Subject: Desk lamp for reading rooms and offices

Hello,

We furnish libraries, law offices and hotels, and we need a banker's desk lamp: a swan-neck stand in an old-brass look with a long green glass shade that tilts. We expect to take 3,000 a year. They stand indoors in dry rooms and are handled daily. When the stand gets scratched we polish it out, so no other metal may show through.

The lamp goes into a desk bay 340 mm wide, 320 mm deep and 470 mm high, with the shade in any position and leaving the cord aside. The base may cover a circle of 200 mm at most. Staff carry the lamps about, so please stay under 5.5 kg. With the shade level, its lower edge should be at least 260 mm above the desk, and the bulb's centre line at least 100 mm in front of the middle of the base.

Readers set the shade with one finger, with no more than 8 N at its front edge, and it must stay where they leave it. From level it should turn at least 15 degrees down and 90 degrees up. A 20 N push down on the front edge must not tip the lamp. A hand leaning on the middle of the shade with 100 N must not leave the stand bent.

It runs on 240 V with one E27 bulb of up to 60 W, 60 mm across and 108 mm long. It needs a BS 1363 plug on at least 1.5 m of cord, and a switch that can be reached from the chair. It must pass EN 60598 as an earthed, class I lamp. Cords get snatched by cleaners, so the cord must hold a pull of 150 N. We don't want to see any wiring between base and bulb.

Shades get broken. A caretaker with ordinary hand tools must be able to fit a new one.

Regards,
Purchasing

**Design reasoning**

**What the numbers ask for**

Three load cases shape the stand. 100 N on the middle of the shade bends everything between the shade and the base. 20 N on the front edge tries to tip the lamp. A 150 N snatch on the cord must end in the base and never reach a terminal. The bulb also has to sit well forward of a small base, with hidden wires running all the way to it.

**Holding glass that tilts round a hot bulb**

One choice is to hang the shade from a single fitting in its middle, with the lamp holder fixed to it. Then the wires flex at every tilt and the glass is loaded round one hole. I choose a yoke that carries the shade at both ends, with the holder fixed on the tilt axis. Only the glass turns, with its grommets and the two washers that touch the right one. The bulb and wires stay still, and the gap round the 60 mm bulb stays at about 9 mm at every angle.

The shade is a bought cased-glass trough, 234 mm long with 4 mm walls and a 16 mm hole in each end. Blown glass varies, and I allow 2 mm either way on its length. Silicone grommets keep it off the metal.

**Friction that nobody has to adjust**

Squeezing the glass between two screws would set the friction by feel and could crack it. Instead, the right pivot has a shoulder that stops the nut. A wave spring of 18 N/mm, pressed from 8 to 4 mm, then gives 72 N. Friction arises where a phenolic fibre washer bears on the right rosette (72 N x 0.3 x 9 mm = 0.19 N m) and at the spring (72 N x 0.2 x 7.8 mm = 0.11 N m). The front edge is 87 mm from the axis, so 0.3 N m takes about 3.5 N there. The shade's own off-centre weight is worth about 0.05 N m, so it stays put.

The left end floats on the plain shank of a thumb screw, with 2.75 mm free on either side of the grommet. A long or short glass therefore neither springs the yoke nor gets squeezed.

A stop inside the pivots would not work, since a round hole can slip on its grommet. The glass itself meets a rubber buffer on the tee behind it, at 21 degrees down and 173 degrees up.

**Neck and yoke**

Plated steel tube would be stiffer, but polishing out a scratch would expose it. The visible stand is therefore solid brass. The neck is 18 mm C260 tube. It leans back 48 degrees, turns through 103 degrees at a 42 mm radius, and rises forward to the tee. This puts the tilt axis 327 mm above the desk and 102 mm ahead of the column.

The swan shape has a price: the back of the bend is 164 mm behind the tilt axis, and 191 mm behind a hand that has turned the glass down to its stop. With a 1.5 mm wall the bending stress there is 100 N x 191 mm / 296 mm3 = 65 MPa. A 1 mm wall would give 89 MPa, too close to the roughly 100 MPa at which soft brass yields. The 13 mm yoke arms have the same wall and see about 37 MPa in bending at the tee, or about 60 MPa once the buffer pushes back on the glass.

Both tubes are draw-bent, at 2 diameters or more. The cap, tee and ball ends are turned from free-cutting C360 bar, with sockets 0.1 mm over the tube for silver brazing.

**A base that is heavy, but not solid**

The hand on the shade sets the base's width. The middle of the level glass, front to back, lies about 13 mm ahead of the tilt axis. The friction gives way there, and the glass turns down onto its buffer. That carries the hand, 42 mm above the axis, to 13 mm x cos 21° + 42 mm x sin 21° = 27 mm ahead of it. A 4.8 kg lamp on a 180 mm base, with its axis 111 mm ahead of the column, would tip: 47 N x 65 mm = 3.1 N m against 100 N x 53 mm = 5.3 N m. So the base is 199 mm wide over a 190 mm felt, the lamp weighs 5.3 kg and its axis lies 102 mm ahead: 52 N x 75 mm = 3.9 N m outweighs 100 N x 34 mm = 3.4 N m. A hand about 5 mm further forward would still tip it.

The base's outline holds about 1.2 litres. Solid brass would weigh about 10 kg, which breaks the mass limit. A hollow base fails the other way: without ballast the lamp weighs about 2.8 kg and tips at about 16 N on the front edge.

So a 0.8 mm brass shell covers a grey-iron weight of about 2.5 kg. At 3,000 a year the shell is spun, which asks for a form that opens steadily toward the rim. The weight is sand cast with 3 degrees of draft, and its seats are machined. Its boss reaches up to the shell's flat top, so clamping pinches the sheet and does not bend it.

**One tube clamps the column**

A one-piece column would need a long core and a slanted neck socket in the same casting. I split it in three. Foot collar and cap come from bar, and only the wide baluster is cast, hollow, in CC754S brass. Spigots centre them.

An M10 x 1 steel lamp tube screws into the cap and draws the whole stack down onto the weight. At 6 N m the nut gives about 6 / (0.2 x 0.010) = 3,000 N. The weakest joint is the one on the weight's boss. 100 N on the tilt axis applies 10.2 N m there and the lamp's own overhang about 0.9 N m. A hand that has turned the glass down to its stop is 27 mm further forward, which brings the total to 13.8 N m. A 30 mm boss would open at about 3,000 N x 4.2 mm = 12.6 N m, so the boss is 40 mm wide: 3,000 N x 5.3 mm = 16 N m. The nut's friction is assumed, so this joint must still be tried under load. A 4 mm dowel keys collar, shell and weight. The spigots above it are held by thread locker.

**Hidden wires and a safe cord**

Two FEP-insulated wires in a 5 mm heat-resistant sleeve run through the centre tube, neck, tee, right arm, ball and hollow pivot. The tightest places are the two nylon bushes in the tube's mouths, at 5.6 mm. Notches in the tube ends keep cut edges out of the way, and a window in the tee lets the fitter lead the wires round the corner. The buffer then closes that window.

The cord enters through a bushing at the back and is gripped by a ribbed clamp on the weight. Terminal block and earth lug sit beside it, under a 1 mm steel cover with 3 mm felt below. The centre tube bonds the brass to the earthed iron. Holder, fused plug, cord with inline switch, nuts, washers, spring and grommets are bought.

**Order of assembly**

1. Hold the bent tubes and the spun shell at about 260 °C for an hour. Braze cap, neck, tee, arms and balls in a jig that lines up the two pivot threads, then polish, darken and rub back for the old-brass look, and lacquer.
2. Draw in the sleeved wires, push in the buffer and screw in the centre tube.
3. Thread on baluster, collar, dowel, shell and weight, and tighten the base nut.
4. Fit bushing, cord, clamp, terminals and earth.
5. Fit the right rosette, pivot and fibre washer. Pass the glass over the pivot with its left end raised, and swing it down.
6. Fit the left rosette and thumb screw, then washers, spring and nut on the right, then the holder.
7. Close the base with cover and felt, and fit the bulb.

**Check against the brief**

- Bay: met. 308 mm wide and 288 mm deep. The height is 375 mm with the shade level and 414 mm with its front edge straight up.
- Base circle: met, 199 mm.
- Mass: met as drawn, 5.4 kg, of which the cord is about 0.1 kg. Iron and glass vary by more than a little, so the casting's weight tolerance has to be set to keep the sum under 5.5 kg.
- Lower edge of the level shade: met, 288 mm at its lowest point.
- Bulb ahead of the base's middle: met as drawn, with 1.7 mm to spare. A neck leaning 0.6 degrees further back would use that up, so the brazing jig must also fix how far the axis lies ahead of the cap.
- Tilt range: met, 21 degrees down and 173 up.
- Finger force and holding: to be tested. With 0.5 mm either way on the glass wall I expect 2.5 to 4.5 N.
- Tipping: met. The centre of mass lies about 20 mm ahead of the column, so 52 N x 75 mm / 94 mm = 41 N at the middle of the edge when it is furthest forward, and about 37 N toward its ends.
- 100 N on the shade: to be tested. By the sums above the lamp stays upright, with little to spare, and the tubes and the column joint hold. Brazed joints, column joint and glass need a trial load.
- Polishing: open. The visible stand is brass throughout, but for fine lines of silver braze at its joints. The buyer has to say whether these may show; if not, the joints must be redrawn to hide them. Polishing out a scratch also takes off the lacquer and the dark tone, which must then be renewed there.
- 240 V, E27, plug and cord: met, with 1.8 m of cord.
- Switch within reach of the chair: not shown. It is drawn on the cord just behind the base; its place along the cord must be specified and tried from a chair.
- EN 60598, heat included: to be tested.
- 150 N on the cord: to be tested. The clamp's grip is not known.
- No wiring in sight: met.
- New shade: open. Hand tools are enough, but the lamp holder has to be disconnected and removed first, and rewired afterwards. I still have to ask whether caretakers may do that; otherwise the right end needs a fixing that leaves the holder wired.

Weak spots I accept: the neck's slanted socket breaks the cap's top bead at the back. The shell's rim clears the desk by only 1 mm. The left grommet is not squeezed, because that end floats.

One I do not accept is stress left in the cold-worked brass. Ammonia in brass polish could then crack the neck and drop the glass, so the bent tubes and the spun shell are held at about 260 °C for an hour before they are brazed or polished.

design.py (build123d, millimetres) builds the pieces and their assembly, and ends with product, the parts list, where each made piece names the folder of its shop programs. Its other words: bodies: what moves as one, the first standing still; joins: how the copies of a body hold; joints: a tree, each at 0 in the pose drawn; holds_by: the pair that keeps a setting, or hand, or load; stops: copies that meet at the end of a range; cables: drawn only; order: each copy with the way it comes from, and how far; show: about six seconds of the product at work; yearly: how many are made in a year; spec: the ratings, loads, sizes and flows of such a product; turn: leaves its place by turning.

FILE: design.py
"""Banker's desk lamp: a green glass shade that tilts in a brass yoke. 240 V, 60 W, class I."""
from math import cos, radians, sin, sqrt, tan

from build123d import *


# Profiles are (radius, height); a third number is the radius of the arc that leads there, + bulging and - hollow.
LAMP_THREAD, PITCH, THREAD_DEPTH, WIRE_WAY = 10, 1, 0.7, 7  # lamp thread M10 x 1 and its usual bore
TAP_DRILL = LAMP_THREAD - PITCH
TUBE_HOLE = 10.5
BRAZE_GAP = 0.1  # on the diameter
CHAMFER = 0.5  # on spigots, sockets and the mouths of the wire way
DRILL_POINT = 118

# Base: a spun shell over a cast-iron weight
BASE_D, BASE_TOP, RIM_Z = 199, 61.5, 1
SHEET, RIM_TURN = 0.8, 3  # the rim is turned under, so that no cut edge meets the fingers
SHELL = [(TUBE_HOLE / 2, BASE_TOP), (27.5, BASE_TOP), (53.8, 43, 46), (56.8, 42.6), (57.6, 39.8), (94.1, 28.6, 80), (96.7, 11.6), (BASE_D / 2, 10.2), (BASE_D / 2, RIM_Z + 0.5), (BASE_D / 2 - RIM_TURN, RIM_Z)]
SHELL_BENDS = [10, 0.8, 1.8, 0.8, 5, 0.8, 2, 2]  # from the top; bead and rim band have no undercut grooves
CORD_D, BUSHING_BORE, CORD_HOLE, CORD_R, CORD_Z, CORD_DIP = 6, 7, 10, 95.7, 18, 9  # cord entry at the back
PAD_D, FELT, FELT_HOLE, COVER, COVER_R = 190, 3, 9, 1, 85  # a steel cover, earthed through its screws, shuts the wiring in
COVER_SCREWS = [(COVER_R * cos(radians(a)), COVER_R * sin(radians(a))) for a in (30, 150, 270)]
WEIGHT_Z = FELT + COVER
WEIGHT_H = BASE_TOP - SHEET - WEIGHT_Z
WEIGHT_R, POCKET_R, POCKET_H, WEB, BOSS_R, CAST_R, DRAFT = 91.5, 79, 18.5, 9, 20, 3, 3
CHANNEL_W, SEAT_D, SEAT_DEPTH = 20, 146, 1.5  # the cord's channel runs into the seat
BLOCK_X, BLOCK_W, BLOCK_H, POLE_PITCH, EARTH_AT = 30, 20, 15, 10, (30, -38)
CLAMP_Y, CLAMP_L, CLAMP_W, CLAMP_PITCH, SADDLE, BRIDGE = 48, 24, 12, 16, 3, 4
JAW_W, RIB, RIB_PITCH, RIB_GAP, CLAMP_GAP = 10, 1, 8, 3.5, 1.5  # the gaps between the ribs and between the halves, on a 6 mm cord
EARTH_THREAD, SCREW, SCREW_HOLE, COVER_TAP = 4, 3, 3.4, 7  # M4 and M3
BLOCK_SCREWS = [(BLOCK_X + s * POLE_PITCH / 2, 0) for s in (-1, 1)]
CLAMP_SCREWS = [(s * CLAMP_PITCH / 2, CLAMP_Y) for s in (-1, 1)]
CORE_HOLE = {SCREW: 2.5, EARTH_THREAD: 3.3}  # tap drills

# Column: foot collar, baluster and cap, clamped on the centre tube, which also earths them
COLLAR_H, BALUSTER_H, CAP_H = 26, 55, 26.5
SPIGOT_D, SPIGOT_H, SPIGOT_PLAY, SOCKET_H = 20, 8, 0.1, 8.5
COLLAR = [(28, 0), (27.4, 1.4, 1.5), (23.3, 6.5, -9), (24.7, 9.5, 4), (22.1, 11.5, 2.2), (21.3, 14.1, 1.5), (15.8, COLLAR_H, -11.5)]
BALUSTER = [(16.2, 0), (16.8, 2.5, 1.8), (27.2, 9.8, 19), (28.7, 14.5, 8), (26.6, 19.9, 8), (13.8, BALUSTER_H, -50)]
CORE_D = 15
CORE = [(CORE_D / 2, 5), (22.5, 12), (22, 16.5, 4), (CORE_D / 2, 47, -50)]
CAP = [(15.8, 0), (17.1, 1.2), (17.1, 3.8, 1.8), (16.7, 13.8, 7.6), (15.4, 18.3, 2.7), (14.4, 20.2, 1.6), (13.2, 20.6), (13, 24.2), (13.7, 25), (13, CAP_H, 1)]
CAP_DRILL, CAP_TAP = 26, 16  # depths from the spigot's end
PIN_D, PIN_L, PIN_Y, PIN_HOLE, PIN_DEPTH = 4, 16, 10.5, 4.2, 8  # a dowel keys collar, shell and weight, and keeps the cord hole in line with the channel
BALUSTER_Z = BASE_TOP + COLLAR_H
CAP_Z = BALUSTER_Z + BALUSTER_H
CENTRE_TUBE_Z, CENTRE_TUBE_L = 13, 135

# Neck and yoke. Every cut edge of the wire way is made and deburred before brazing.
TUBE_WALL = 1.5  # bears 100 N on the pivots where brazing has softened the brass
NECK_D, NECK_R, NECK_LEAN, NECK_RUN = 18, 42, 48, 71
NECK_OFFSET = 5  # behind the column's axis, on top of the cap
NECK_LAP, NECK_NOTCH = 12.5, 11  # in the cap's slanted socket; the notch keeps the tube's end out of the cap's bore
NECK_SWEEP, NECK_REACH = 55, 85  # forward to the tee
TEE_D, TEE_L, TEE_FLOOR, TEE_BORE, TEE_CROSS = 25, 18, 8, 9, 9.5
TEE_FLAT, TEE_WINDOW = 9, 10  # the wires are led round the tee's corner through a window toward the shade
BUFFER_D, BUFFER_H, BUFFER_STEM, BUFFER_GRIP = 18, 4.5, 4, 0.4  # a rubber buffer shuts the window and stops the glass both ways
ARM_D, ARM_R, YOKE_HALF, YOKE_REACH = 13, 26, 145, 70
ARM_START, ARM_PAST = 6.5, 3  # the arm seats behind a shoulder in the tee, and beyond the ball's centre
ARM_BACK, ARM_SIDE = YOKE_HALF - ARM_START - ARM_R, YOKE_REACH + ARM_PAST - ARM_R
ARM_NOTCH = Pos(0, -YOKE_REACH, ARM_BACK + ARM_R - ARM_D / 2)
BALL_D, BALL_L, BALL_NECK = 18, 17, 6.1
BALL = [(0, -BALL_D / 2), (BALL_NECK, sqrt(BALL_D**2 / 4 - BALL_NECK**2), BALL_D / 2), (BALL_NECK, 9), (BALL_NECK, 12.4, 2.4), (BALL_NECK, 13), (7.2, BALL_L, -8)]
BALL_TAP = 9.5

# Pivots. Each one's shoulder holds a rosette against its ball, and the glass hangs on their journals in two silicone grommets.
# Right: the nut seats on a shoulder, so a wave spring presses the glass on a fibre washer with 70 N and no more: 0.3 N m, or 4 N at the front edge.
# Left: the glass floats on a thumb screw, which takes up 2 mm either way on its length and comes out by hand to change it.
ROSETTE_H = 8.5
ROSETTE = [(16.4, 0), (16.4, 3), (15.2, 4.2, 1.2), (14.4, 4.2), (14.4, 5), (13.6, 6, 1.1), (8.5, ROSETTE_H, 20)]
ROSETTE_BORE, ROSETTE_RECESS = 10.2, 25
GLASS_HOLE, GROMMET_BORE, FLANGE_D, FLANGE, SQUEEZE, FLOAT = 16, 12.2, 22, 2, 0.25, 3
JOURNAL_D, PIVOT_ENTRY, NIPPLE_L, RUN_OUT = 12, 7.5, 16, 1.5
FLATS, FLATS_L, HEAD_D, HEAD_H = 11, 5, 20, 6  # for a spanner, and for finger and thumb
FIBRE, WASHER, SPRING, SPRING_FREE, NUT_WASHER, NUT, FULL_NUT, LOCK_WASHER, LUG = 3, 2.5, 4, 8, 2, 5, 8.4, 1, 0.8  # thicknesses
WASHER_BORE, WASHER_D, SPRING_D = 13, 24, 18

# Shade: (y, z) from the pivot axis, from the back rim over the top to the crease of the front lip
SHADE_HALF, SHADE_DROP, RIM_SLOPE = 117, 35, 3
SHADE_ROUND, SHADE_FULL = 70, 1.75  # length and fullness of the rounded ends
GLASS = 4
SHADE_MIDDLE = [(51, -42), (52, 3), (43.5, 33), (15, 48), (-16, 41), (-48, 14), (-79, -29)]
SHADE_END = [(31, -42), (35, -2), (27.5, 18), (6, 25), (-9, 14.5), (-24, -4), (-51, -42)]
PANEL_X, PANEL_STEP = 98, 1.8  # a soft step round each end panel, which fades toward the front

# Electrical parts
E27_D, E27_PITCH, E27_DEPTH = 26.5, 3.63, 24  # IEC 60061 E27
BULB_D, BULB_L = 60, 108  # IEC 60630 A60
HOLDER_D, HOLDER_L, HOLDER_ENTRY = 38, 54, 10
SWITCH_L, SWITCH_H, ROCK = 56, 16, 12
WIRE_D, SLEEVE_D, SLEEVE_BEND = 1.8, 5, 7  # FEP luminaire wire, 0.75 mm2, 300/500 V, 180 C; both lie in one silicone-glass sleeve of 4 mm bore
PLUG_W, PLUG_H, PLUG_PITCH = 48, 21, 22.2  # BS 1363
LEAD_ANGLE, SWITCH_Y, PLUG_Y = -41, 114, 154

NECK_FOOT = Pos(0, NECK_OFFSET, CAP_H) * Rot(-NECK_LEAN, 0, 0) * Pos(0, 0, -NECK_LAP)  # in the cap
NECK_BEND = NECK_LEAN + NECK_SWEEP
NECK_AT = Pos(0, 0, CAP_Z) * NECK_FOOT


def along_neck(angle, run=0):
    """The place so many degrees round the neck's bend and so far beyond it, with z along the tube."""
    return NECK_AT * Pos(0, -NECK_R, NECK_RUN) * Rot(angle, 0, 0) * Pos(0, NECK_R, run)


TEE_AT = along_neck(NECK_BEND, NECK_REACH + TEE_FLOOR)
YOKE = TEE_AT.position
AXIS = YOKE - (0, YOKE_REACH, 0)
WINDOW = Rot(90 - NECK_SWEEP, 0, 0) * Pos(0, 0, TEE_FLAT)  # in the tee
ROSETTE_X = YOKE_HALF - BALL_L - ROSETTE_H
SHOULDER_X = SHADE_HALF + FLANGE - SQUEEZE + FIBRE
RECESS_DEPTH = SHOULDER_X - ROSETTE_X
WASHER_X = SHADE_HALF - GLASS - FLANGE + SQUEEZE
NUT_WASHER_X = WASHER_X - WASHER - SPRING
HOLDER_X = NUT_WASHER_X - NUT_WASHER - NUT
STUB_L = ROSETTE_H - RECESS_DEPTH + PIVOT_ENTRY
STUB_THREAD_L = STUB_L - 2 * RUN_OUT
JOURNAL_L = SHOULDER_X - NUT_WASHER_X
PIVOT_L = JOURNAL_L + NIPPLE_L
SHANK_L = SHOULDER_X - WASHER_X + FLOAT
CORD_DROP = SADDLE + RIB + RIB_GAP / 2
CLAMP_H = SADDLE + 2 * RIB + RIB_GAP + BRIDGE
SEAT_Z = WEIGHT_Z + POCKET_H + SEAT_DEPTH
CORD_AT = Pos(0, CORD_R, CORD_Z) * Rot(CORD_DIP - 90, 0, 0)
FLIP = Rot(180, 0, 0)
SIDES = (-1, 1)
UP = (Align.CENTER, Align.CENTER, Align.MIN)


def trace(points):
    """Lines and arcs through the points of a profile."""
    with BuildLine() as line:
        for a, b in zip(points, points[1:]):
            if len(b) > 2:
                RadiusArc(a[:2], b[:2], -b[2])
            else:
                Line(a[:2], b)
    return line.wire()


def section(points):
    """The half section inside a profile, upright."""
    with BuildSketch() as sketch:
        make_face(trace([*points, points[0][:2]]).edges())
    return Plane.XZ * sketch.face()


def point_height(d):
    return d / 2 / tan(radians(DRILL_POINT / 2))


def drilled(d, depth):
    """What a twist drill takes away, from z = 0 down."""
    return revolve(section([(0, 0), (0, -depth - point_height(d)), (d / 2, -depth), (d / 2, 0)]), Axis.Z, mode=Mode.PRIVATE)


def shell_line():
    """The outside of the base shell, from the centre hole to the rim."""
    line = trace([SHELL[0], *((r, z, *(-a for a in arc)) for r, z, *arc in SHELL[1:])])
    for corner, radius in zip(SHELL[1:], SHELL_BENDS):
        line = line.fillet_2d(radius, [line.vertices().sort_by_distance(corner[:2])[0]])
    return line


def make_base_shell():
    with BuildPart() as shell:
        with BuildSketch(Plane.XZ):
            make_face(shell_line().offset_2d(SHEET, side=Side.RIGHT).edges())
        revolve()
        with Locations(CORD_AT):
            Cylinder(CORD_HOLE / 2, 6, mode=Mode.SUBTRACT)
        with Locations((0, PIN_Y, BASE_TOP)):
            Hole(PIN_HOLE / 2)
    return shell.part


def weight_casting(stock=0):
    """The weight as cast, with stock on its foot and boss."""
    lean, top, high = tan(radians(DRAFT)), POCKET_H + WEB, WEIGHT_H + stock
    corners = [(POCKET_R - lean * POCKET_H, POCKET_H), (WEIGHT_R - lean * (WEB - 4), top - 4), (POCKET_R, top), (BOSS_R + lean * (WEIGHT_H - top), top)]
    with BuildPart() as casting:
        with BuildSketch(Plane.XZ) as half:
            Polygon((0, POCKET_H), corners[0], (POCKET_R + lean * stock, -stock), (WEIGHT_R - lean * (POCKET_H + stock), -stock), (WEIGHT_R, POCKET_H),
                    *corners[1:], (BOSS_R - lean * stock, high), (0, high), align=None)
            fillet([half.vertices().sort_by_distance(c)[0] for c in corners], CAST_R)
        revolve()
        for z in -4, POCKET_H, top + 1:  # cord channel, drafted both ways from the parting
            with BuildSketch(Plane.XY.offset(z)), Locations((0, WEIGHT_R)):
                wider = 2 * lean * abs(z - POCKET_H)
                SlotOverall(2 * (WEIGHT_R - POCKET_R) + CHANNEL_W + wider, CHANNEL_W + wider, rotation=90)
        loft(ruled=True, mode=Mode.SUBTRACT)
    return casting.part


def make_weight():
    with BuildPart() as weight:
        add(weight_casting())
        Cylinder(SEAT_D / 2, POCKET_H + SEAT_DEPTH, align=UP, mode=Mode.SUBTRACT)  # flat seat for nut, cord clamp, terminal block and earth lug
        Hole(TUBE_HOLE / 2)
        with Locations(EARTH_AT):
            Hole(EARTH_THREAD / 2)
        with Locations(*BLOCK_SCREWS, *CLAMP_SCREWS):
            Hole(SCREW / 2)
        with Locations(*COVER_SCREWS), Locations(FLIP):
            add(drilled(CORE_HOLE[SCREW], COVER_TAP + 2), mode=Mode.SUBTRACT)
            Hole(SCREW / 2, COVER_TAP)
        with Locations((0, PIN_Y, WEIGHT_H)):
            add(drilled(PIN_HOLE, PIN_DEPTH), mode=Mode.SUBTRACT)
    return weight.part


def ring(d, bore, height, places=((0, 0),)):
    with BuildPart() as disc:
        with BuildSketch():
            Circle(d / 2)
            with Locations(*places):
                Circle(bore / 2, mode=Mode.SUBTRACT)
        extrude(amount=height)
    return disc.part


def make_felt():
    """The heads of the cover's screws lie in its holes, clear of the desk."""
    return ring(PAD_D, FELT_HOLE, FELT, COVER_SCREWS)


def make_cover():
    return ring(PAD_D, SCREW_HOLE, COVER, COVER_SCREWS)


def socket(d, depth):
    """A bored seat with a chamfered mouth, from z = 0 down."""
    return revolve(section([(0, 0), (0, -depth), (d / 2, -depth), (d / 2, -CHAMFER), (d / 2 + CHAMFER, 0)]), Axis.Z, mode=Mode.PRIVATE)


def collar_section():
    return section([(0, 0), *COLLAR, (0, COLLAR_H)])


def make_collar():
    with BuildPart() as collar:
        revolve(collar_section())
        with Locations((0, 0, COLLAR_H)):
            Hole(TUBE_HOLE / 2)
            add(socket(SPIGOT_D, SOCKET_H), mode=Mode.SUBTRACT)
        with Locations(Pos(0, PIN_Y, 0) * FLIP):
            add(drilled(PIN_HOLE, PIN_DEPTH), mode=Mode.SUBTRACT)
    return collar.part


def spigot():
    r = (SPIGOT_D - SPIGOT_PLAY) / 2
    return [(0, -SPIGOT_H), (r - CHAMFER, -SPIGOT_H), (r, CHAMFER - SPIGOT_H), (r, 0)]


def baluster_section():
    return section([*spigot(), *BALUSTER, (0, BALUSTER_H)])


def baluster_core(past=0):
    """The hollow in the baluster, and its prints."""
    low, high = -SPIGOT_H - past, BALUSTER_H + past
    return section([(0, low), (CORE_D / 2, low), *CORE, (CORE_D / 2, high), (0, high)])


def make_baluster():
    with BuildPart() as baluster:
        revolve(baluster_section())
        revolve(baluster_core(), mode=Mode.SUBTRACT)
        with Locations((0, 0, BALUSTER_H)):
            add(socket(SPIGOT_D, SOCKET_H), mode=Mode.SUBTRACT)
    return baluster.part


def cap_section():
    return section([*spigot(), *CAP, (0, CAP_H)])


def make_cap():
    with BuildPart() as cap:
        revolve(cap_section())
        with Locations(Pos(0, 0, -SPIGOT_H) * FLIP):
            add(drilled(TAP_DRILL, CAP_DRILL), mode=Mode.SUBTRACT)
            Hole(LAMP_THREAD / 2, CAP_TAP)
        with Locations(NECK_FOOT):
            Cylinder((NECK_D + BRAZE_GAP) / 2, 3 * NECK_LAP, align=UP, mode=Mode.SUBTRACT)
    return cap.part


def bent_tube(d, first, radius, angle, second):
    """A tube that starts along z and bends toward -y."""
    with BuildPart() as tube:
        with BuildLine(Plane.YZ):
            Line((0, 0), (0, first))
            CenterArc((-radius, first), radius, 0, angle)
            PolarLine((radius * (cos(radians(angle)) - 1), first + radius * sin(radians(angle))), second, 90 + angle)
        with BuildSketch():
            Circle(d / 2)
            Circle(d / 2 - TUBE_WALL, mode=Mode.SUBTRACT)
        sweep()
    return tube.part


def make_neck():
    with BuildPart() as neck:
        add(bent_tube(NECK_D, NECK_RUN, NECK_R, NECK_BEND, NECK_REACH))
        Cylinder(NECK_NOTCH / 2, NECK_D, rotation=(-90, 0, 0), align=UP, mode=Mode.SUBTRACT)
    return neck.part


def make_arm():
    with BuildPart() as arm:
        add(bent_tube(ARM_D, ARM_BACK, ARM_R, 90, ARM_SIDE))
        with Locations(ARM_NOTCH):  # the wire way, flush with the ball's bore
            Cylinder(TAP_DRILL / 2, ARM_D / 2, align=UP, mode=Mode.SUBTRACT)
    return arm.part


def tee_section():
    r = TEE_D / 2
    return section([(0, -TEE_L), (r, -TEE_L), (r, 0), (0, r, r)])


def make_tee():
    with BuildPart() as tee:
        revolve(tee_section())
        with Locations(Pos(0, 0, -TEE_L) * FLIP):
            add(drilled(TEE_BORE, TEE_L), mode=Mode.SUBTRACT)
            add(socket(NECK_D + BRAZE_GAP, TEE_L - TEE_FLOOR), mode=Mode.SUBTRACT)
        with Locations(Pos(0, 0, -TEE_FLOOR) * FLIP):
            add(socket(TEE_BORE, 2 * CHAMFER), mode=Mode.SUBTRACT)
        Cylinder(TEE_CROSS / 2, 2 * TEE_D, rotation=(0, 90, 0), mode=Mode.SUBTRACT)
        with Locations(*(Rot(0, 90 * side, 0) * Pos(0, 0, TEE_D) for side in SIDES)):  # sockets for the arms
            add(drilled(ARM_D + BRAZE_GAP, TEE_D - ARM_START), mode=Mode.SUBTRACT)
        with Locations(WINDOW):
            Cylinder(TEE_D / 2, TEE_D, align=UP, mode=Mode.SUBTRACT)
            add(drilled(TEE_WINDOW, TEE_FLAT), mode=Mode.SUBTRACT)
            add(socket(TEE_WINDOW, 2 * CHAMFER), mode=Mode.SUBTRACT)
    return tee.part


def make_buffer():
    stem = (TEE_WINDOW + BUFFER_GRIP) / 2
    with BuildPart() as buffer:
        revolve(section([(0, -BUFFER_STEM), (stem - 1, -BUFFER_STEM), (stem, 1 - BUFFER_STEM), (stem, 0), (BUFFER_D / 2, 0), (BUFFER_D / 2, 1.5), (0, BUFFER_H, 15)]))
    return buffer.part


def ball_section():
    return section([*BALL, (0, BALL_L)])


def make_ball():
    with BuildPart() as ball:
        revolve(ball_section())
        with Locations((0, 0, BALL_L)):
            add(drilled(TAP_DRILL, BALL_L), mode=Mode.SUBTRACT)
            Hole(LAMP_THREAD / 2, BALL_TAP)
        with Locations(Pos(0, BALL_D, 0) * Rot(-90, 0, 0)):  # socket for the arm
            add(drilled(ARM_D + BRAZE_GAP, BALL_D + ARM_PAST), mode=Mode.SUBTRACT)
    return ball.part


def rosette_section():
    return section([(0, 0), *ROSETTE, (0, ROSETTE_H)])


def make_rosette():
    with BuildPart() as rosette:
        revolve(rosette_section())
        Hole(ROSETTE_BORE / 2)
        with Locations(FLIP):
            add(socket(ROSETTE_RECESS, RECESS_DEPTH), mode=Mode.SUBTRACT)
    return rosette.part


def stub():
    """The thread that goes through a rosette into its ball, and the shoulder at z = 0."""
    r = LAMP_THREAD / 2
    return [(0, -STUB_L), (r - THREAD_DEPTH, -STUB_L), (r, THREAD_DEPTH - STUB_L), (r, 0), (JOURNAL_D / 2, 0)]


def pivot_section():
    r = LAMP_THREAD / 2
    return section([*stub(), (JOURNAL_D / 2, JOURNAL_L), (r, JOURNAL_L), (r, PIVOT_L - THREAD_DEPTH), (r - THREAD_DEPTH, PIVOT_L), (0, PIVOT_L)])


def make_pivot():
    """Hollow for the sleeved wires; nut and holder go on its long end."""
    with BuildPart() as pivot:
        revolve(pivot_section())
        with Locations((0, 0, PIVOT_L), Pos(0, 0, -STUB_L) * FLIP):
            CounterSinkHole(WIRE_WAY / 2, WIRE_WAY / 2 + CHAMFER, counter_sink_angle=90)
        with Locations((0, 0, JOURNAL_L - FLATS_L)), GridLocations(0, FLATS + 2, 1, 2):
            Box(JOURNAL_D, 2, FLATS_L, align=UP, mode=Mode.SUBTRACT)
    return pivot.part


def thumb_screw_section():
    r, top = HEAD_D / 2, SHANK_L + HEAD_H
    return section([*stub(), (JOURNAL_D / 2, SHANK_L), (r - CHAMFER, SHANK_L), (r, SHANK_L + CHAMFER), (r, top - CHAMFER), (r - CHAMFER, top), (0, top)])


def make_thumb_screw():
    """Its head is knurled."""
    with BuildPart() as screw:
        revolve(thumb_screw_section())
    return screw.part

def shade_section(x, wall=0, step=0):
    """The shade's outline at x, so far under its surface: the middle outline rounds off into the end's."""
    into = max(abs(x) - SHADE_HALF + SHADE_ROUND, 0) / (SHADE_ROUND - wall)
    blend = 1 - max(1 - into**SHADE_FULL, 0) ** (1 / SHADE_FULL)
    points = [Vector(m) * (1 - blend) + Vector(e) * blend for m, e in zip(SHADE_MIDDLE, SHADE_END)]
    inward = [(b - a).normalized().rotate(Axis.Z, 90) for a, b in zip([points[0], *points], [*points[1:], points[-1]])]
    points = [p + n * (wall * (1 - blend) + step * min(1, 2.05 - k / 3)) for k, (p, n) in enumerate(zip(points, inward))]
    with BuildSketch() as sketch:
        with BuildLine():
            Spline(points)
            Polyline(points[-1], (points[-1].X + 3, -50), (points[0].X, -50), points[0])
        make_face()
    return Plane.YZ.offset(x) * sketch.face()

def shade_form(wall):
    """The trough, a step and a panel at each end, so far under the surface."""
    edge, end = PANEL_X - wall / 2, SHADE_HALF - wall
    with BuildPart() as form:
        loft([shade_section(edge, wall), shade_section(edge + 1, wall, PANEL_STEP)])
        loft([shade_section(end - (end - edge - 1) * (k / 6) ** 2, wall, PANEL_STEP) for k in range(7)])
        mirror(about=Plane.YZ)
        loft([shade_section(edge * sin(radians(a)) / sin(radians(60)), wall) for a in range(-60, 61, 5)])
    return form.part


def make_shade():
    with BuildPart() as shade:
        add(shade_form(0))
        split(bisect_by=Plane.XY.rotated((RIM_SLOPE, 0, 0)).offset(-SHADE_DROP))
        add(shade_form(GLASS), mode=Mode.SUBTRACT)
        Cylinder(GLASS_HOLE / 2, 3 * SHADE_HALF, rotation=(0, 90, 0), mode=Mode.SUBTRACT)
    return shade.part


def make_grommet():
    """Its groove takes the glass, from z = 0."""
    with BuildPart() as grommet:
        Cylinder(GLASS_HOLE / 2, GLASS, align=UP)
        with Locations((0, 0, -FLANGE), (0, 0, GLASS)):
            Cylinder(FLANGE_D / 2, FLANGE, align=UP)
        Hole(GROMMET_BORE / 2)
    return grommet.part


def make_nut(height):
    with BuildPart() as nut:
        with BuildSketch():
            RegularPolygon(16 / 2, 6, major_radius=False)
            Circle(LAMP_THREAD / 2, mode=Mode.SUBTRACT)
        extrude(amount=height)
    return nut.part


def make_screw(d, length, head_d, head_h):
    with BuildPart() as screw:
        revolve(section([(0, -length), (d / 2, -length), (d / 2, 0), (head_d / 2, 0), (head_d / 2, 0.4 * head_h), (0.3 * head_d, head_h, head_h), (0, head_h)]))
    return screw.part


def make_holder():
    """The bulb's tip bears on the centre contact; the wires end under the cap."""
    floor, r = HOLDER_L - E27_DEPTH - 2, HOLDER_D / 2
    with BuildPart() as holder:
        revolve(section([(LAMP_THREAD / 2, 0), (8, 0), (8, 4), (r, 20, 18), (r, HOLDER_L), (15, HOLDER_L), (15, HOLDER_L - 6), (E27_D / 2, HOLDER_L - 6), (E27_D / 2, floor), (0, floor),
                         (0, 19), (15, 19), (LAMP_THREAD / 2, HOLDER_ENTRY)]))
    return holder.part


def make_bulb():
    r = BULB_D / 2
    with BuildPart() as bulb:
        revolve(section([(0, 0), (4, 0), (E27_D / 2, 6), (E27_D / 2, 28), (0.8 * r, BULB_L - 1.6 * r, -60), (0, BULB_L, r)]))
    return bulb.part


def make_bushing():
    r = CORD_HOLE / 2
    with BuildPart() as bushing:
        revolve(section([(BUSHING_BORE / 2, -7), (r - 0.5, -7), (r + 0.5, -1.3), (r, -1.3), (r, 0.1), (r + 1, 0.1), (r + 1, 2.5), (BUSHING_BORE / 2, 2.5)]))
    return bushing.part


def make_tube_bush():
    """Lines a mouth of the centre tube."""
    r = WIRE_WAY / 2
    with BuildPart() as bush:
        revolve(section([(r - 0.7, 5), (r, 5), (r, 0), (r + 0.8, 0), (r + 0.8, -1), (r + 0.3, -1), (r - 0.7, 0, 1)]))
    return bush.part


def make_clamp_half(floor, ribs):
    """The saddle keeps the cord off the iron, and the bridge kinks it between the saddle's ribs. The halves stand apart, so the screws squeeze any cord of 5 to 7 mm."""
    depth = RIB + (RIB_GAP - CLAMP_GAP) / 2
    with BuildPart() as half:
        Box(CLAMP_L, CLAMP_W, floor + depth, align=UP)
        with Locations((0, 0, floor)):
            Box(JAW_W, CLAMP_W, depth, align=UP, mode=Mode.SUBTRACT)
            with GridLocations(0, RIB_PITCH, 1, ribs):
                Cylinder(RIB, JAW_W, rotation=(0, 90, 0))
        with GridLocations(CLAMP_PITCH, 0, 2, 1):
            Hole(SCREW_HOLE / 2)
    return half.part


def make_terminal_block():
    with BuildPart() as block:
        Box(3 * POLE_PITCH - 2, BLOCK_W, BLOCK_H, align=UP)
        with GridLocations(POLE_PITCH, 0, 2, 1):
            Hole(SCREW_HOLE / 2)
    return block.part


def make_earth_lug():
    with BuildPart() as lug:
        with BuildSketch():
            Circle(4)
            Rectangle(4, 10, align=(Align.CENTER, Align.MIN))
            Circle(4.3 / 2, mode=Mode.SUBTRACT)
        extrude(amount=LUG)
        with Locations((0, 11, 2)):  # crimp barrel
            Cylinder(1.8, 6, rotation=(90, 0, 0))
    return lug.part


def make_switch():
    with BuildPart() as case:
        Box(SWITCH_L, 24, SWITCH_H, align=UP)
        fillet(case.edges().filter_by(Axis.Z), 8)
        fillet(case.edges().group_by(Axis.Z)[-1], 3)
        with Locations((0, 0, SWITCH_H)):
            Box(21, 11, 12, mode=Mode.SUBTRACT)
    return case.part


def make_rocker():
    with BuildPart() as rocker:
        with BuildSketch(Plane.XZ):
            Polygon((-9, -2), (9, -2), (9, 5), (0, 3.5), (-9, 5), align=None)
        extrude(amount=5.4, both=True)
    return rocker.part


def make_plug():
    """It lies on its back. It goes in one way only, so fuse and switch are in the live core."""
    with BuildPart() as plug:
        with BuildSketch() as outline:
            Trapezoid(PLUG_W + 4, PLUG_W, 80)
            fillet(outline.vertices(), 8)
        extrude(amount=PLUG_H)
        with Locations((0, -PLUG_PITCH / 2, PLUG_H)), GridLocations(PLUG_PITCH, 0, 2, 1):  # live and neutral pins
            Box(6.35, 4, 17.7, align=UP)
        with Locations((0, PLUG_PITCH / 2, PLUG_H)):  # earth pin
            Box(4, 8, 22.7, align=UP)
    return plug.part


def on_axis(side, x):
    """On the pivot axis, x from the middle toward that side, with z pointing into the shade."""
    return Pos(AXIS) * Pos(side * x, 0, 0) * Rot(0, -90 * side, 0)


def under(z, x=0, y=0):
    return Pos(x, y, z) * Rot(0, 180, 0)


SWITCH_AT = Rot(0, 0, LEAD_ANGLE) * Pos(0, SWITCH_Y, 0)
ROCKER_AT = SWITCH_AT * Pos(0, 0, SWITCH_H - 1)
PLUG_AT = Rot(0, 0, LEAD_ANGLE) * Pos(0, PLUG_Y, 0) * Rot(0, 0, 90)
BULB_X = HOLDER_X - HOLDER_L + E27_DEPTH + 2

if __name__ == "__main__":
    arm, ball, rosette, grommet, tube_bush = make_arm(), make_ball(), make_rosette(), make_grommet(), make_tube_bush()
    assembly = Compound(children=[
        Location() * make_base_shell(),  # Base shell-1
        Pos(0, 0, WEIGHT_Z) * make_weight(),  # Weight-1
        Pos(0, 0, FELT) * make_cover(),  # Cover-1
        *[under(FELT, *at) * make_screw(SCREW, 6, 5.7, 1.65) for at in COVER_SCREWS],  # Cover screw
        Location() * make_felt(),  # Felt-1
        Pos(0, 0, BASE_TOP) * make_collar(),  # Collar-1
        Pos(0, PIN_Y, BASE_TOP - SHEET - PIN_DEPTH) * Cylinder(PIN_D / 2, PIN_L, align=UP),  # Dowel-1
        Pos(0, 0, BALUSTER_Z) * make_baluster(),  # Baluster-1
        Pos(0, 0, CAP_Z) * make_cap(),  # Cap-1
        Pos(0, 0, CENTRE_TUBE_Z) * ring(LAMP_THREAD, WIRE_WAY, CENTRE_TUBE_L),  # Centre tube-1
        Pos(0, 0, CENTRE_TUBE_Z) * tube_bush,  # Tube bush-1
        under(CENTRE_TUBE_Z + CENTRE_TUBE_L) * tube_bush,  # Tube bush-2
        NECK_AT * make_neck(),  # Neck-1
        TEE_AT * make_tee(),  # Tee-1
        TEE_AT * WINDOW * make_buffer(),  # Buffer-1
        *[Pos(YOKE) * Pos(s * ARM_START, 0, 0) * Rot(0, 90 * s, 0) * arm for s in SIDES],  # Arm
        *[on_axis(s, YOKE_HALF) * ball for s in SIDES],  # Ball
        *[on_axis(s, ROSETTE_X) * FLIP * rosette for s in SIDES],  # Rosette
        on_axis(1, SHOULDER_X) * make_pivot(),  # Pivot-1
        on_axis(-1, SHOULDER_X) * make_thumb_screw(),  # Thumb screw-1
        Pos(AXIS) * make_shade(),  # Shade-1
        *[on_axis(s, SHADE_HALF) * grommet for s in SIDES],  # Grommet
        on_axis(1, SHOULDER_X) * ring(WASHER_D, GROMMET_BORE, FIBRE),  # Friction washer-1
        on_axis(1, WASHER_X) * ring(WASHER_D, WASHER_BORE, WASHER),  # Washer-1
        on_axis(1, WASHER_X - WASHER) * ring(SPRING_D, WASHER_BORE, SPRING),  # Wave spring-1
        on_axis(1, NUT_WASHER_X) * ring(20, TUBE_HOLE, NUT_WASHER),  # Nut washer-1
        on_axis(1, NUT_WASHER_X - NUT_WASHER) * make_nut(NUT),  # Nut-1
        under(SEAT_Z) * ring(18, TUBE_HOLE, LOCK_WASHER),  # Lock washer-1
        under(SEAT_Z - LOCK_WASHER) * make_nut(FULL_NUT),  # Base nut-1
        on_axis(1, HOLDER_X) * make_holder(),  # Lamp holder-1
        on_axis(1, BULB_X) * make_bulb(),  # Bulb-1
        CORD_AT * make_bushing(),  # Cord bushing-1
        under(SEAT_Z, 0, CLAMP_Y) * make_clamp_half(SADDLE, 2),  # Clamp saddle-1
        Pos(0, CLAMP_Y, SEAT_Z - CLAMP_H) * make_clamp_half(BRIDGE, 1),  # Cord clamp-1
        *[under(SEAT_Z - CLAMP_H, *at) * make_screw(SCREW, 20, 5.6, 2.4) for at in CLAMP_SCREWS],  # Clamp screw
        under(SEAT_Z, BLOCK_X) * make_terminal_block(),  # Terminal block-1
        *[under(SEAT_Z - BLOCK_H, *at) * make_screw(SCREW, 20, 5.6, 2.4) for at in BLOCK_SCREWS],  # Block screw
        under(SEAT_Z, *EARTH_AT) * ring(8, 4.3, LOCK_WASHER),  # Earth washer-1
        under(SEAT_Z - LOCK_WASHER, *EARTH_AT) * make_earth_lug(),  # Earth lug-1
        under(SEAT_Z - LOCK_WASHER - LUG, *EARTH_AT) * make_screw(EARTH_THREAD, 8, 8, 3.1),  # Earth screw-1
        SWITCH_AT * make_switch(),  # Cord switch-1
        ROCKER_AT * Rot(0, ROCK, 0) * make_rocker(),  # Rocker-1
        PLUG_AT * make_plug(),  # Plug-1
    ])


def at(place, x=0, y=0, z=0):
    return list((place * Pos(x, y, z)).position)


def way(place, x=0, y=0, z=1):
    return list((place * Pos(x, y, z)).position - place.position)


def thread(male, d, start, end, pitch=PITCH):
    return {"male": male, "d": d, "pitch": pitch, "from": [*start], "to": [*end]}


def terminal(pole, side):
    """Pole -1 is neutral, 0 live and 1 earth; the cord comes to side 1."""
    return [BLOCK_X + pole * POLE_PITCH, side * BLOCK_W / 2, SEAT_Z - BLOCK_H / 2]


def wire_way(off=0):
    """Up the column and through neck, tee, right arm, ball and pivot, so far beside the middle of the sleeve."""
    up, inward, y, z = [0, 0, 1], [-1, 0, 0], AXIS.Y, AXIS.Z + off
    neck = [NECK_AT * Pos(0, 0, NECK_LAP), *(along_neck(NECK_BEND * k / 6) for k in range(7)), along_neck(NECK_BEND, NECK_REACH)]
    corner = [Pos(YOKE_HALF - ARM_R, YOKE.Y - ARM_R, z) * Rot(0, 0, -a) * Pos(0, ARM_R, 0) for a in range(0, 91, 15)]
    return [([off, 0, CENTRE_TUBE_Z - 2], up), ([off, 0, CENTRE_TUBE_Z + CENTRE_TUBE_L + 4], up), *((at(p, off), way(p)) for p in neck),
            ([SLEEVE_BEND, YOKE.Y, z], [1, 0, 0]), *((at(p), way(p, 1, 0, 0)) for p in corner), ([YOKE_HALF, y + SLEEVE_BEND, z], [0, -1, 0]),
            ([YOKE_HALF - SLEEVE_BEND, y, z], inward), ([SHOULDER_X - PIVOT_L - 2, y, z], inward)]


def lamp_wire(side):
    """From the terminal block to the holder."""
    off, inward = side * WIRE_D / 2, [-1, 0, 0]
    route = [(terminal(min(side, 0), -1), [0, -1, 0]), ([14, -19 - off, 10], inward), ([off, -5, CENTRE_TUBE_Z - 7], [0, 1, 0]), *wire_way(off), ([HOLDER_X - 19, AXIS.Y, AXIS.Z + 7 * side], inward)]
    return cable(WIRE_D, "brown plastic" if side > 0 else "blue plastic", *route)


def cable(d, finish, *route):
    return {"d": d, "finish": finish, "through": [["stand", *p] for p in route]}


def from_inside(copy, side, travel):
    return {"put": [copy], "path": [[-side * travel, 0, 0], [0, 0, -90]]}


BRASS = "#a9803c brass"  # darkened, rubbed back and lacquered; one even colour
DOWN, TILT_DOWN, TILT_UP = [0, 0, -1], 21, -173
STUB_THREAD = thread(True, LAMP_THREAD, (0, 0, -STUB_L), (0, 0, STUB_THREAD_L - STUB_L))
CLAMP = {"bought": "two-part ribbed cord clamp for 5 to 7 mm cord, 16 mm centres", "material": "PA6", "finish": "white plastic"}
product = {
    "name": "Banker's desk lamp",
    "yearly": 3000,
    "pieces": {
        "Base shell": {"folder": "base_shell", "material": "brass C260", "finish": BRASS},
        "Weight": {"folder": "weight", "material": "cast iron", "finish": "black paint"},
        "Cover": {"folder": "cover", "material": "galvanised steel DX51D", "finish": "zinc steel"},
        "Felt": {"folder": "felt", "material": "felt", "finish": "dark green felt"},
        "Collar": {"folder": "collar", "material": "brass C360", "finish": BRASS},
        "Baluster": {"folder": "baluster", "material": "brass CC754S", "finish": BRASS},
        "Cap": {"folder": "cap", "material": "brass C360", "finish": BRASS, "threads": [thread(False, LAMP_THREAD, (0, 0, -SPIGOT_H), (0, 0, CAP_TAP - SPIGOT_H))]},
        "Neck": {"folder": "neck", "material": "brass C260", "finish": BRASS},
        "Tee": {"folder": "tee", "material": "brass C360", "finish": BRASS},
        "Arm": {"folder": "arm", "material": "brass C260", "finish": BRASS},
        "Ball": {"folder": "ball", "material": "brass C360", "finish": BRASS, "threads": [thread(False, LAMP_THREAD, (0, 0, BALL_L), (0, 0, BALL_L - BALL_TAP))]},
        "Rosette": {"folder": "rosette", "material": "brass C360", "finish": BRASS},
        "Pivot": {"folder": "pivot", "material": "brass C360", "finish": "brass", "threads": [STUB_THREAD, thread(True, LAMP_THREAD, (0, 0, PIVOT_L), (0, 0, JOURNAL_L + RUN_OUT))]},
        "Thumb screw": {"folder": "thumb_screw", "material": "brass C360", "finish": "brass", "threads": [STUB_THREAD]},
        "Shade": {"bought": f"banker's shade {2 * SHADE_HALF} +-2 mm, cased glass", "material": "glass", "finish": "#04601a paint", "inside": "#a8e896 paint"},
        "Grommet": {"bought": "open grommet 12 x 16 x 22 for a 4 mm wall, silicone 50 Shore A", "material": "silicone", "finish": "black rubber"},
        "Buffer": {"bought": "push-in buffer 18 mm for a 10 mm hole, silicone 70 Shore A", "material": "silicone", "finish": "black rubber"},
        "Friction washer": {"bought": "phenolic fibre washer 12.2 x 24 x 3", "material": "phenolic laminate", "finish": "brown plastic"},
        "Wave spring": {"bought": f"crest-to-crest wave spring {WASHER_BORE} x {SPRING_D}, free length {SPRING_FREE}, 18 N/mm", "material": "stainless spring steel 301", "finish": "steel", "grams": 1},
        "Centre tube": {"bought": f"threaded lamp tube M10x1 x {CENTRE_TUBE_L}", "material": "mild steel S235", "finish": "zinc steel", "threads": [thread(True, LAMP_THREAD, (0, 0, 0), (0, 0, CENTRE_TUBE_L))]},
        "Washer": {"bought": "ISO7089 M12"},
        "Nut washer": {"bought": "ISO7089 M10"},
        "Nut": {"bought": "ISO4035 M10x1"},
        "Dowel": {"bought": f"ISO2338 {PIN_D}x{PIN_L}"},
        "Base nut": {"bought": "ISO4032 M10x1"},
        "Tube bush": {"bought": "push-in wire bush for M10 lamp tube", "material": "PA6", "finish": "white plastic"},
        "Lock washer": {"bought": "serrated lock washer DIN 6798 A 10.5", "material": "spring steel", "finish": "zinc steel"},
        "Lamp holder": {"bought": "lamp holder E27 250 V 4 A, brass entry M10x1 with locking screw", "material": "bakelite", "finish": "black plastic", "grams": 40,
                        "threads": [thread(False, LAMP_THREAD, (0, 0, 0), (0, 0, HOLDER_ENTRY)), thread(False, E27_D, (0, 0, HOLDER_L - 6), (0, 0, HOLDER_L - E27_DEPTH - 2), E27_PITCH)]},
        "Bulb": {"bought": "bulb A60 E27 240 V 60 W", "material": "glass", "finish": "white", "grams": 30, "threads": [thread(True, E27_D, (0, 0, 6), (0, 0, 26), E27_PITCH)]},
        "Cord bushing": {"bought": "snap bushing, 7 mm bore, for a 10 mm hole", "material": "PA6", "finish": "black plastic"},
        "Clamp saddle": CLAMP,
        "Cord clamp": CLAMP,
        "Clamp screw": {"bought": "ISO7045 M3x20"},
        "Cover screw": {"bought": "ISO7380 M3x6"},
        "Terminal block": {"bought": "terminal block 3-pole 250 V 6 A", "material": "PA6 V0", "finish": "white plastic", "grams": 10},
        "Block screw": {"bought": "ISO7045 M3x20"},
        "Earth washer": {"bought": "serrated lock washer DIN 6798 A 4.3", "material": "spring steel", "finish": "zinc steel"},
        "Earth lug": {"bought": "earth ring terminal M4", "material": "brass C260", "finish": "brass"},
        "Earth screw": {"bought": "ISO7045 M4x8"},
        "Cord switch": {"bought": "inline cord switch 250 V 2 A for three-core cord", "material": "PC V0", "finish": "black plastic", "grams": 18},
        "Rocker": {"bought": "inline cord switch 250 V 2 A for three-core cord", "material": "PC V0", "finish": "black plastic", "grams": 2},
        "Plug": {"bought": "mains plug BS 1363 250 V with 3 A fuse, on 1.8 m of H03VV-F 3G0.75", "material": "PVC", "finish": "black plastic", "grams": 45},
    },
    "bodies": {"stand": [], "shade": ["Shade-1", "Grommet-1", "Grommet-2", "Friction washer-1", "Washer-1"], "rocker": ["Rocker-1"]},
    "joins": [
        # Not soft solder: silver-brazed by torch, in a jig that holds the balls in line by their threads, then pickled and flushed
        ["Neck-1", "Cap-1", "solder"], ["Tee-1", "Neck-1", "solder"], ["Arm-1", "Tee-1", "solder"], ["Arm-2", "Tee-1", "solder"], ["Ball-1", "Arm-1", "solder"], ["Ball-2", "Arm-2", "solder"],
        # Anaerobic locker, on the spigots and on threads that are tightened to 2 N m (pivot) and 6 N m (base nut)
        ["Cap-1", "Baluster-1", "glue"], ["Baluster-1", "Collar-1", "glue"],
        ["Pivot-1", "Ball-2", "glue"], ["Centre tube-1", "Cap-1", "glue"], ["Base nut-1", "Centre tube-1", "glue"],
        ["Tube bush-1", "Centre tube-1", "press"], ["Tube bush-2", "Centre tube-1", "press"],
        ["Buffer-1", "Tee-1", "press"], ["Grommet-1", "Shade-1", "snap"], ["Grommet-2", "Shade-1", "snap"], ["Cord bushing-1", "Base shell-1", "snap"], ["Felt-1", "Cover-1", "glue"],
    ],
    "joints": [
        {"name": "tilt", "type": "hinge", "on": "stand", "moves": "shade", "at": list(AXIS), "axis": [1, 0, 0], "range": [TILT_UP, TILT_DOWN], "holds_by": ["Friction washer-1", "Rosette-2"]},
        {"name": "switch", "type": "hinge", "on": "stand", "moves": "rocker", "at": at(ROCKER_AT), "axis": way(ROCKER_AT, 0, -1, 0), "range": [0, 2 * ROCK], "holds_by": ["Rocker-1", "Cord switch-1"]},
    ],
    "stops": [{"joint": "tilt", "at": end, "between": ["Shade-1", "Buffer-1"]} for end in (TILT_UP, TILT_DOWN)],
    "cables": [
        cable(CORD_D, "black plastic", (at(PLUG_AT, 0, -PLUG_W / 2, 9), way(PLUG_AT, 0, -1, 0)), (at(SWITCH_AT, 48, 20, 8), way(SWITCH_AT, 0, -1, 0)), (at(SWITCH_AT, SWITCH_L / 2, 0, 7), way(SWITCH_AT, -1, 0, 0))),
        cable(CORD_D, "black plastic", (at(SWITCH_AT, -SWITCH_L / 2, 0, 7), way(SWITCH_AT, -1, 0, 0)), (at(CORD_AT, z=5), way(CORD_AT, z=-1)), (at(CORD_AT, z=-9), way(CORD_AT, z=-1)),
              *(([0, CLAMP_Y + s * CLAMP_W / 2, SEAT_Z - CORD_DROP], [0, -1, 0]) for s in (1, -1)), (terminal(0, 1), [0, -1, 0])),
        lamp_wire(1),  # live
        lamp_wire(-1),  # neutral
        cable(SLEEVE_D, "white rubber", *wire_way()),  # their sleeve, in one length from the base into the holder
        cable(WIRE_D, "green plastic", (terminal(1, -1), [0, -1, 0]), ([EARTH_AT[0], EARTH_AT[1] + 14, SEAT_Z - LOCK_WASHER - 2], [0, -1, 0])),  # earth; green and yellow
    ],

    "order": [
        {"put": ["Cap-1"]},
        {"put": ["Neck-1"], "from": way(NECK_AT), "travel": 30},
        {"put": ["Tee-1"], "from": way(TEE_AT), "travel": 20},
        {"put": ["Arm-1"], "from": [-1, 0, 0], "travel": 20},
        {"put": ["Arm-2"], "from": [1, 0, 0], "travel": 20},
        {"put": ["Ball-1", "Ball-2"], "from": [0, -1, 0], "travel": 20},
        # The frame is polished and lacquered. The sleeved wires are drawn from the right ball out of the tee's window, and fed from there down the neck; what follows is threaded over their ends.
        {"put": ["Buffer-1"], "from": [0, -1, 0], "travel": 10},
        {"group": "tube", "steps": [{"put": ["Centre tube-1"]}, {"put": ["Tube bush-1"], "from": DOWN, "travel": 10}, {"put": ["Tube bush-2"], "from": [0, 0, 1], "travel": 10}]},
        *({"put": [copy], "from": DOWN, "travel": 150} for copy in ("@tube", "Baluster-1", "Collar-1", "Dowel-1", "Base shell-1", "Weight-1", "Lock washer-1", "Base nut-1")),
        {"put": ["Cord bushing-1"], "from": way(CORD_AT), "travel": 20},
        *({"put": copies, "from": [0, 1, 0], "travel": 60} for copies in (["Cord switch-1", "Rocker-1"], ["Plug-1"])),
        *({"put": copies, "from": DOWN, "travel": 40} for copies in (
            ["Clamp saddle-1", "Cord clamp-1"], ["Terminal block-1", "Earth washer-1"], ["Earth lug-1"], ["Block screw-1", "Block screw-2", "Clamp screw-1", "Clamp screw-2", "Earth screw-1"])),
        *({"put": [copy], "from": [-1, 0, 0], "travel": 60} for copy in ("Rosette-2", "Pivot-1", "Friction washer-1")),
        {"group": "glass", "steps": [{"put": ["Shade-1"]}, *({"put": [f"Grommet-{k}"], "from": [s, 0, 0], "travel": 15} for k, s in enumerate(SIDES, 1))]},
        # The glass goes over the hollow pivot, which shields the wires, with its left end raised, and is then swung down into the yoke.
        {"put": ["@glass"], "turn": {"at": at(Pos(AXIS), SHADE_HALF - GLASS / 2, 0, FLANGE_D / 2), "axis": [0, 1, 0], "angle": 13}, "path": [[-35, 0, 0], [0, 0, 100]]},
        {"put": ["Rosette-1"], "from": [0, -1, 0], "travel": 40},
        from_inside("Thumb screw-1", -1, 35),
        *(from_inside(copy, 1, 35) for copy in ("Washer-1", "Wave spring-1", "Nut washer-1", "Nut-1")),
        from_inside("Lamp holder-1", 1, 20),  # its cap is screwed on and locked, then its insert is wired; one step
        *({"put": copies, "from": DOWN, "travel": 20} for copies in (["Cover-1"], ["Cover screw-1", "Cover screw-2", "Cover screw-3"], ["Felt-1"])),
        from_inside("Bulb-1", 1, 30),
    ],
    "show": [{"move": {"switch": 2 * ROCK}, "seconds": 0.5}, {"light": True, "seconds": 0.7}, {"move": {"tilt": TILT_DOWN - 2}, "seconds": 1}, {"move": {"tilt": -70}, "seconds": 2.2}, {"move": {"tilt": 0}, "seconds": 1.6}],
    "spec": {"volts": 240, "watts": 60, "size": [None, None, 375], "grams": 5300, "loads": [{"on": "Shade-1", "newtons": 100, "way": DOWN}, {"on": "Cord clamp-1", "newtons": 156, "way": [0, 1, 0]}]},
}
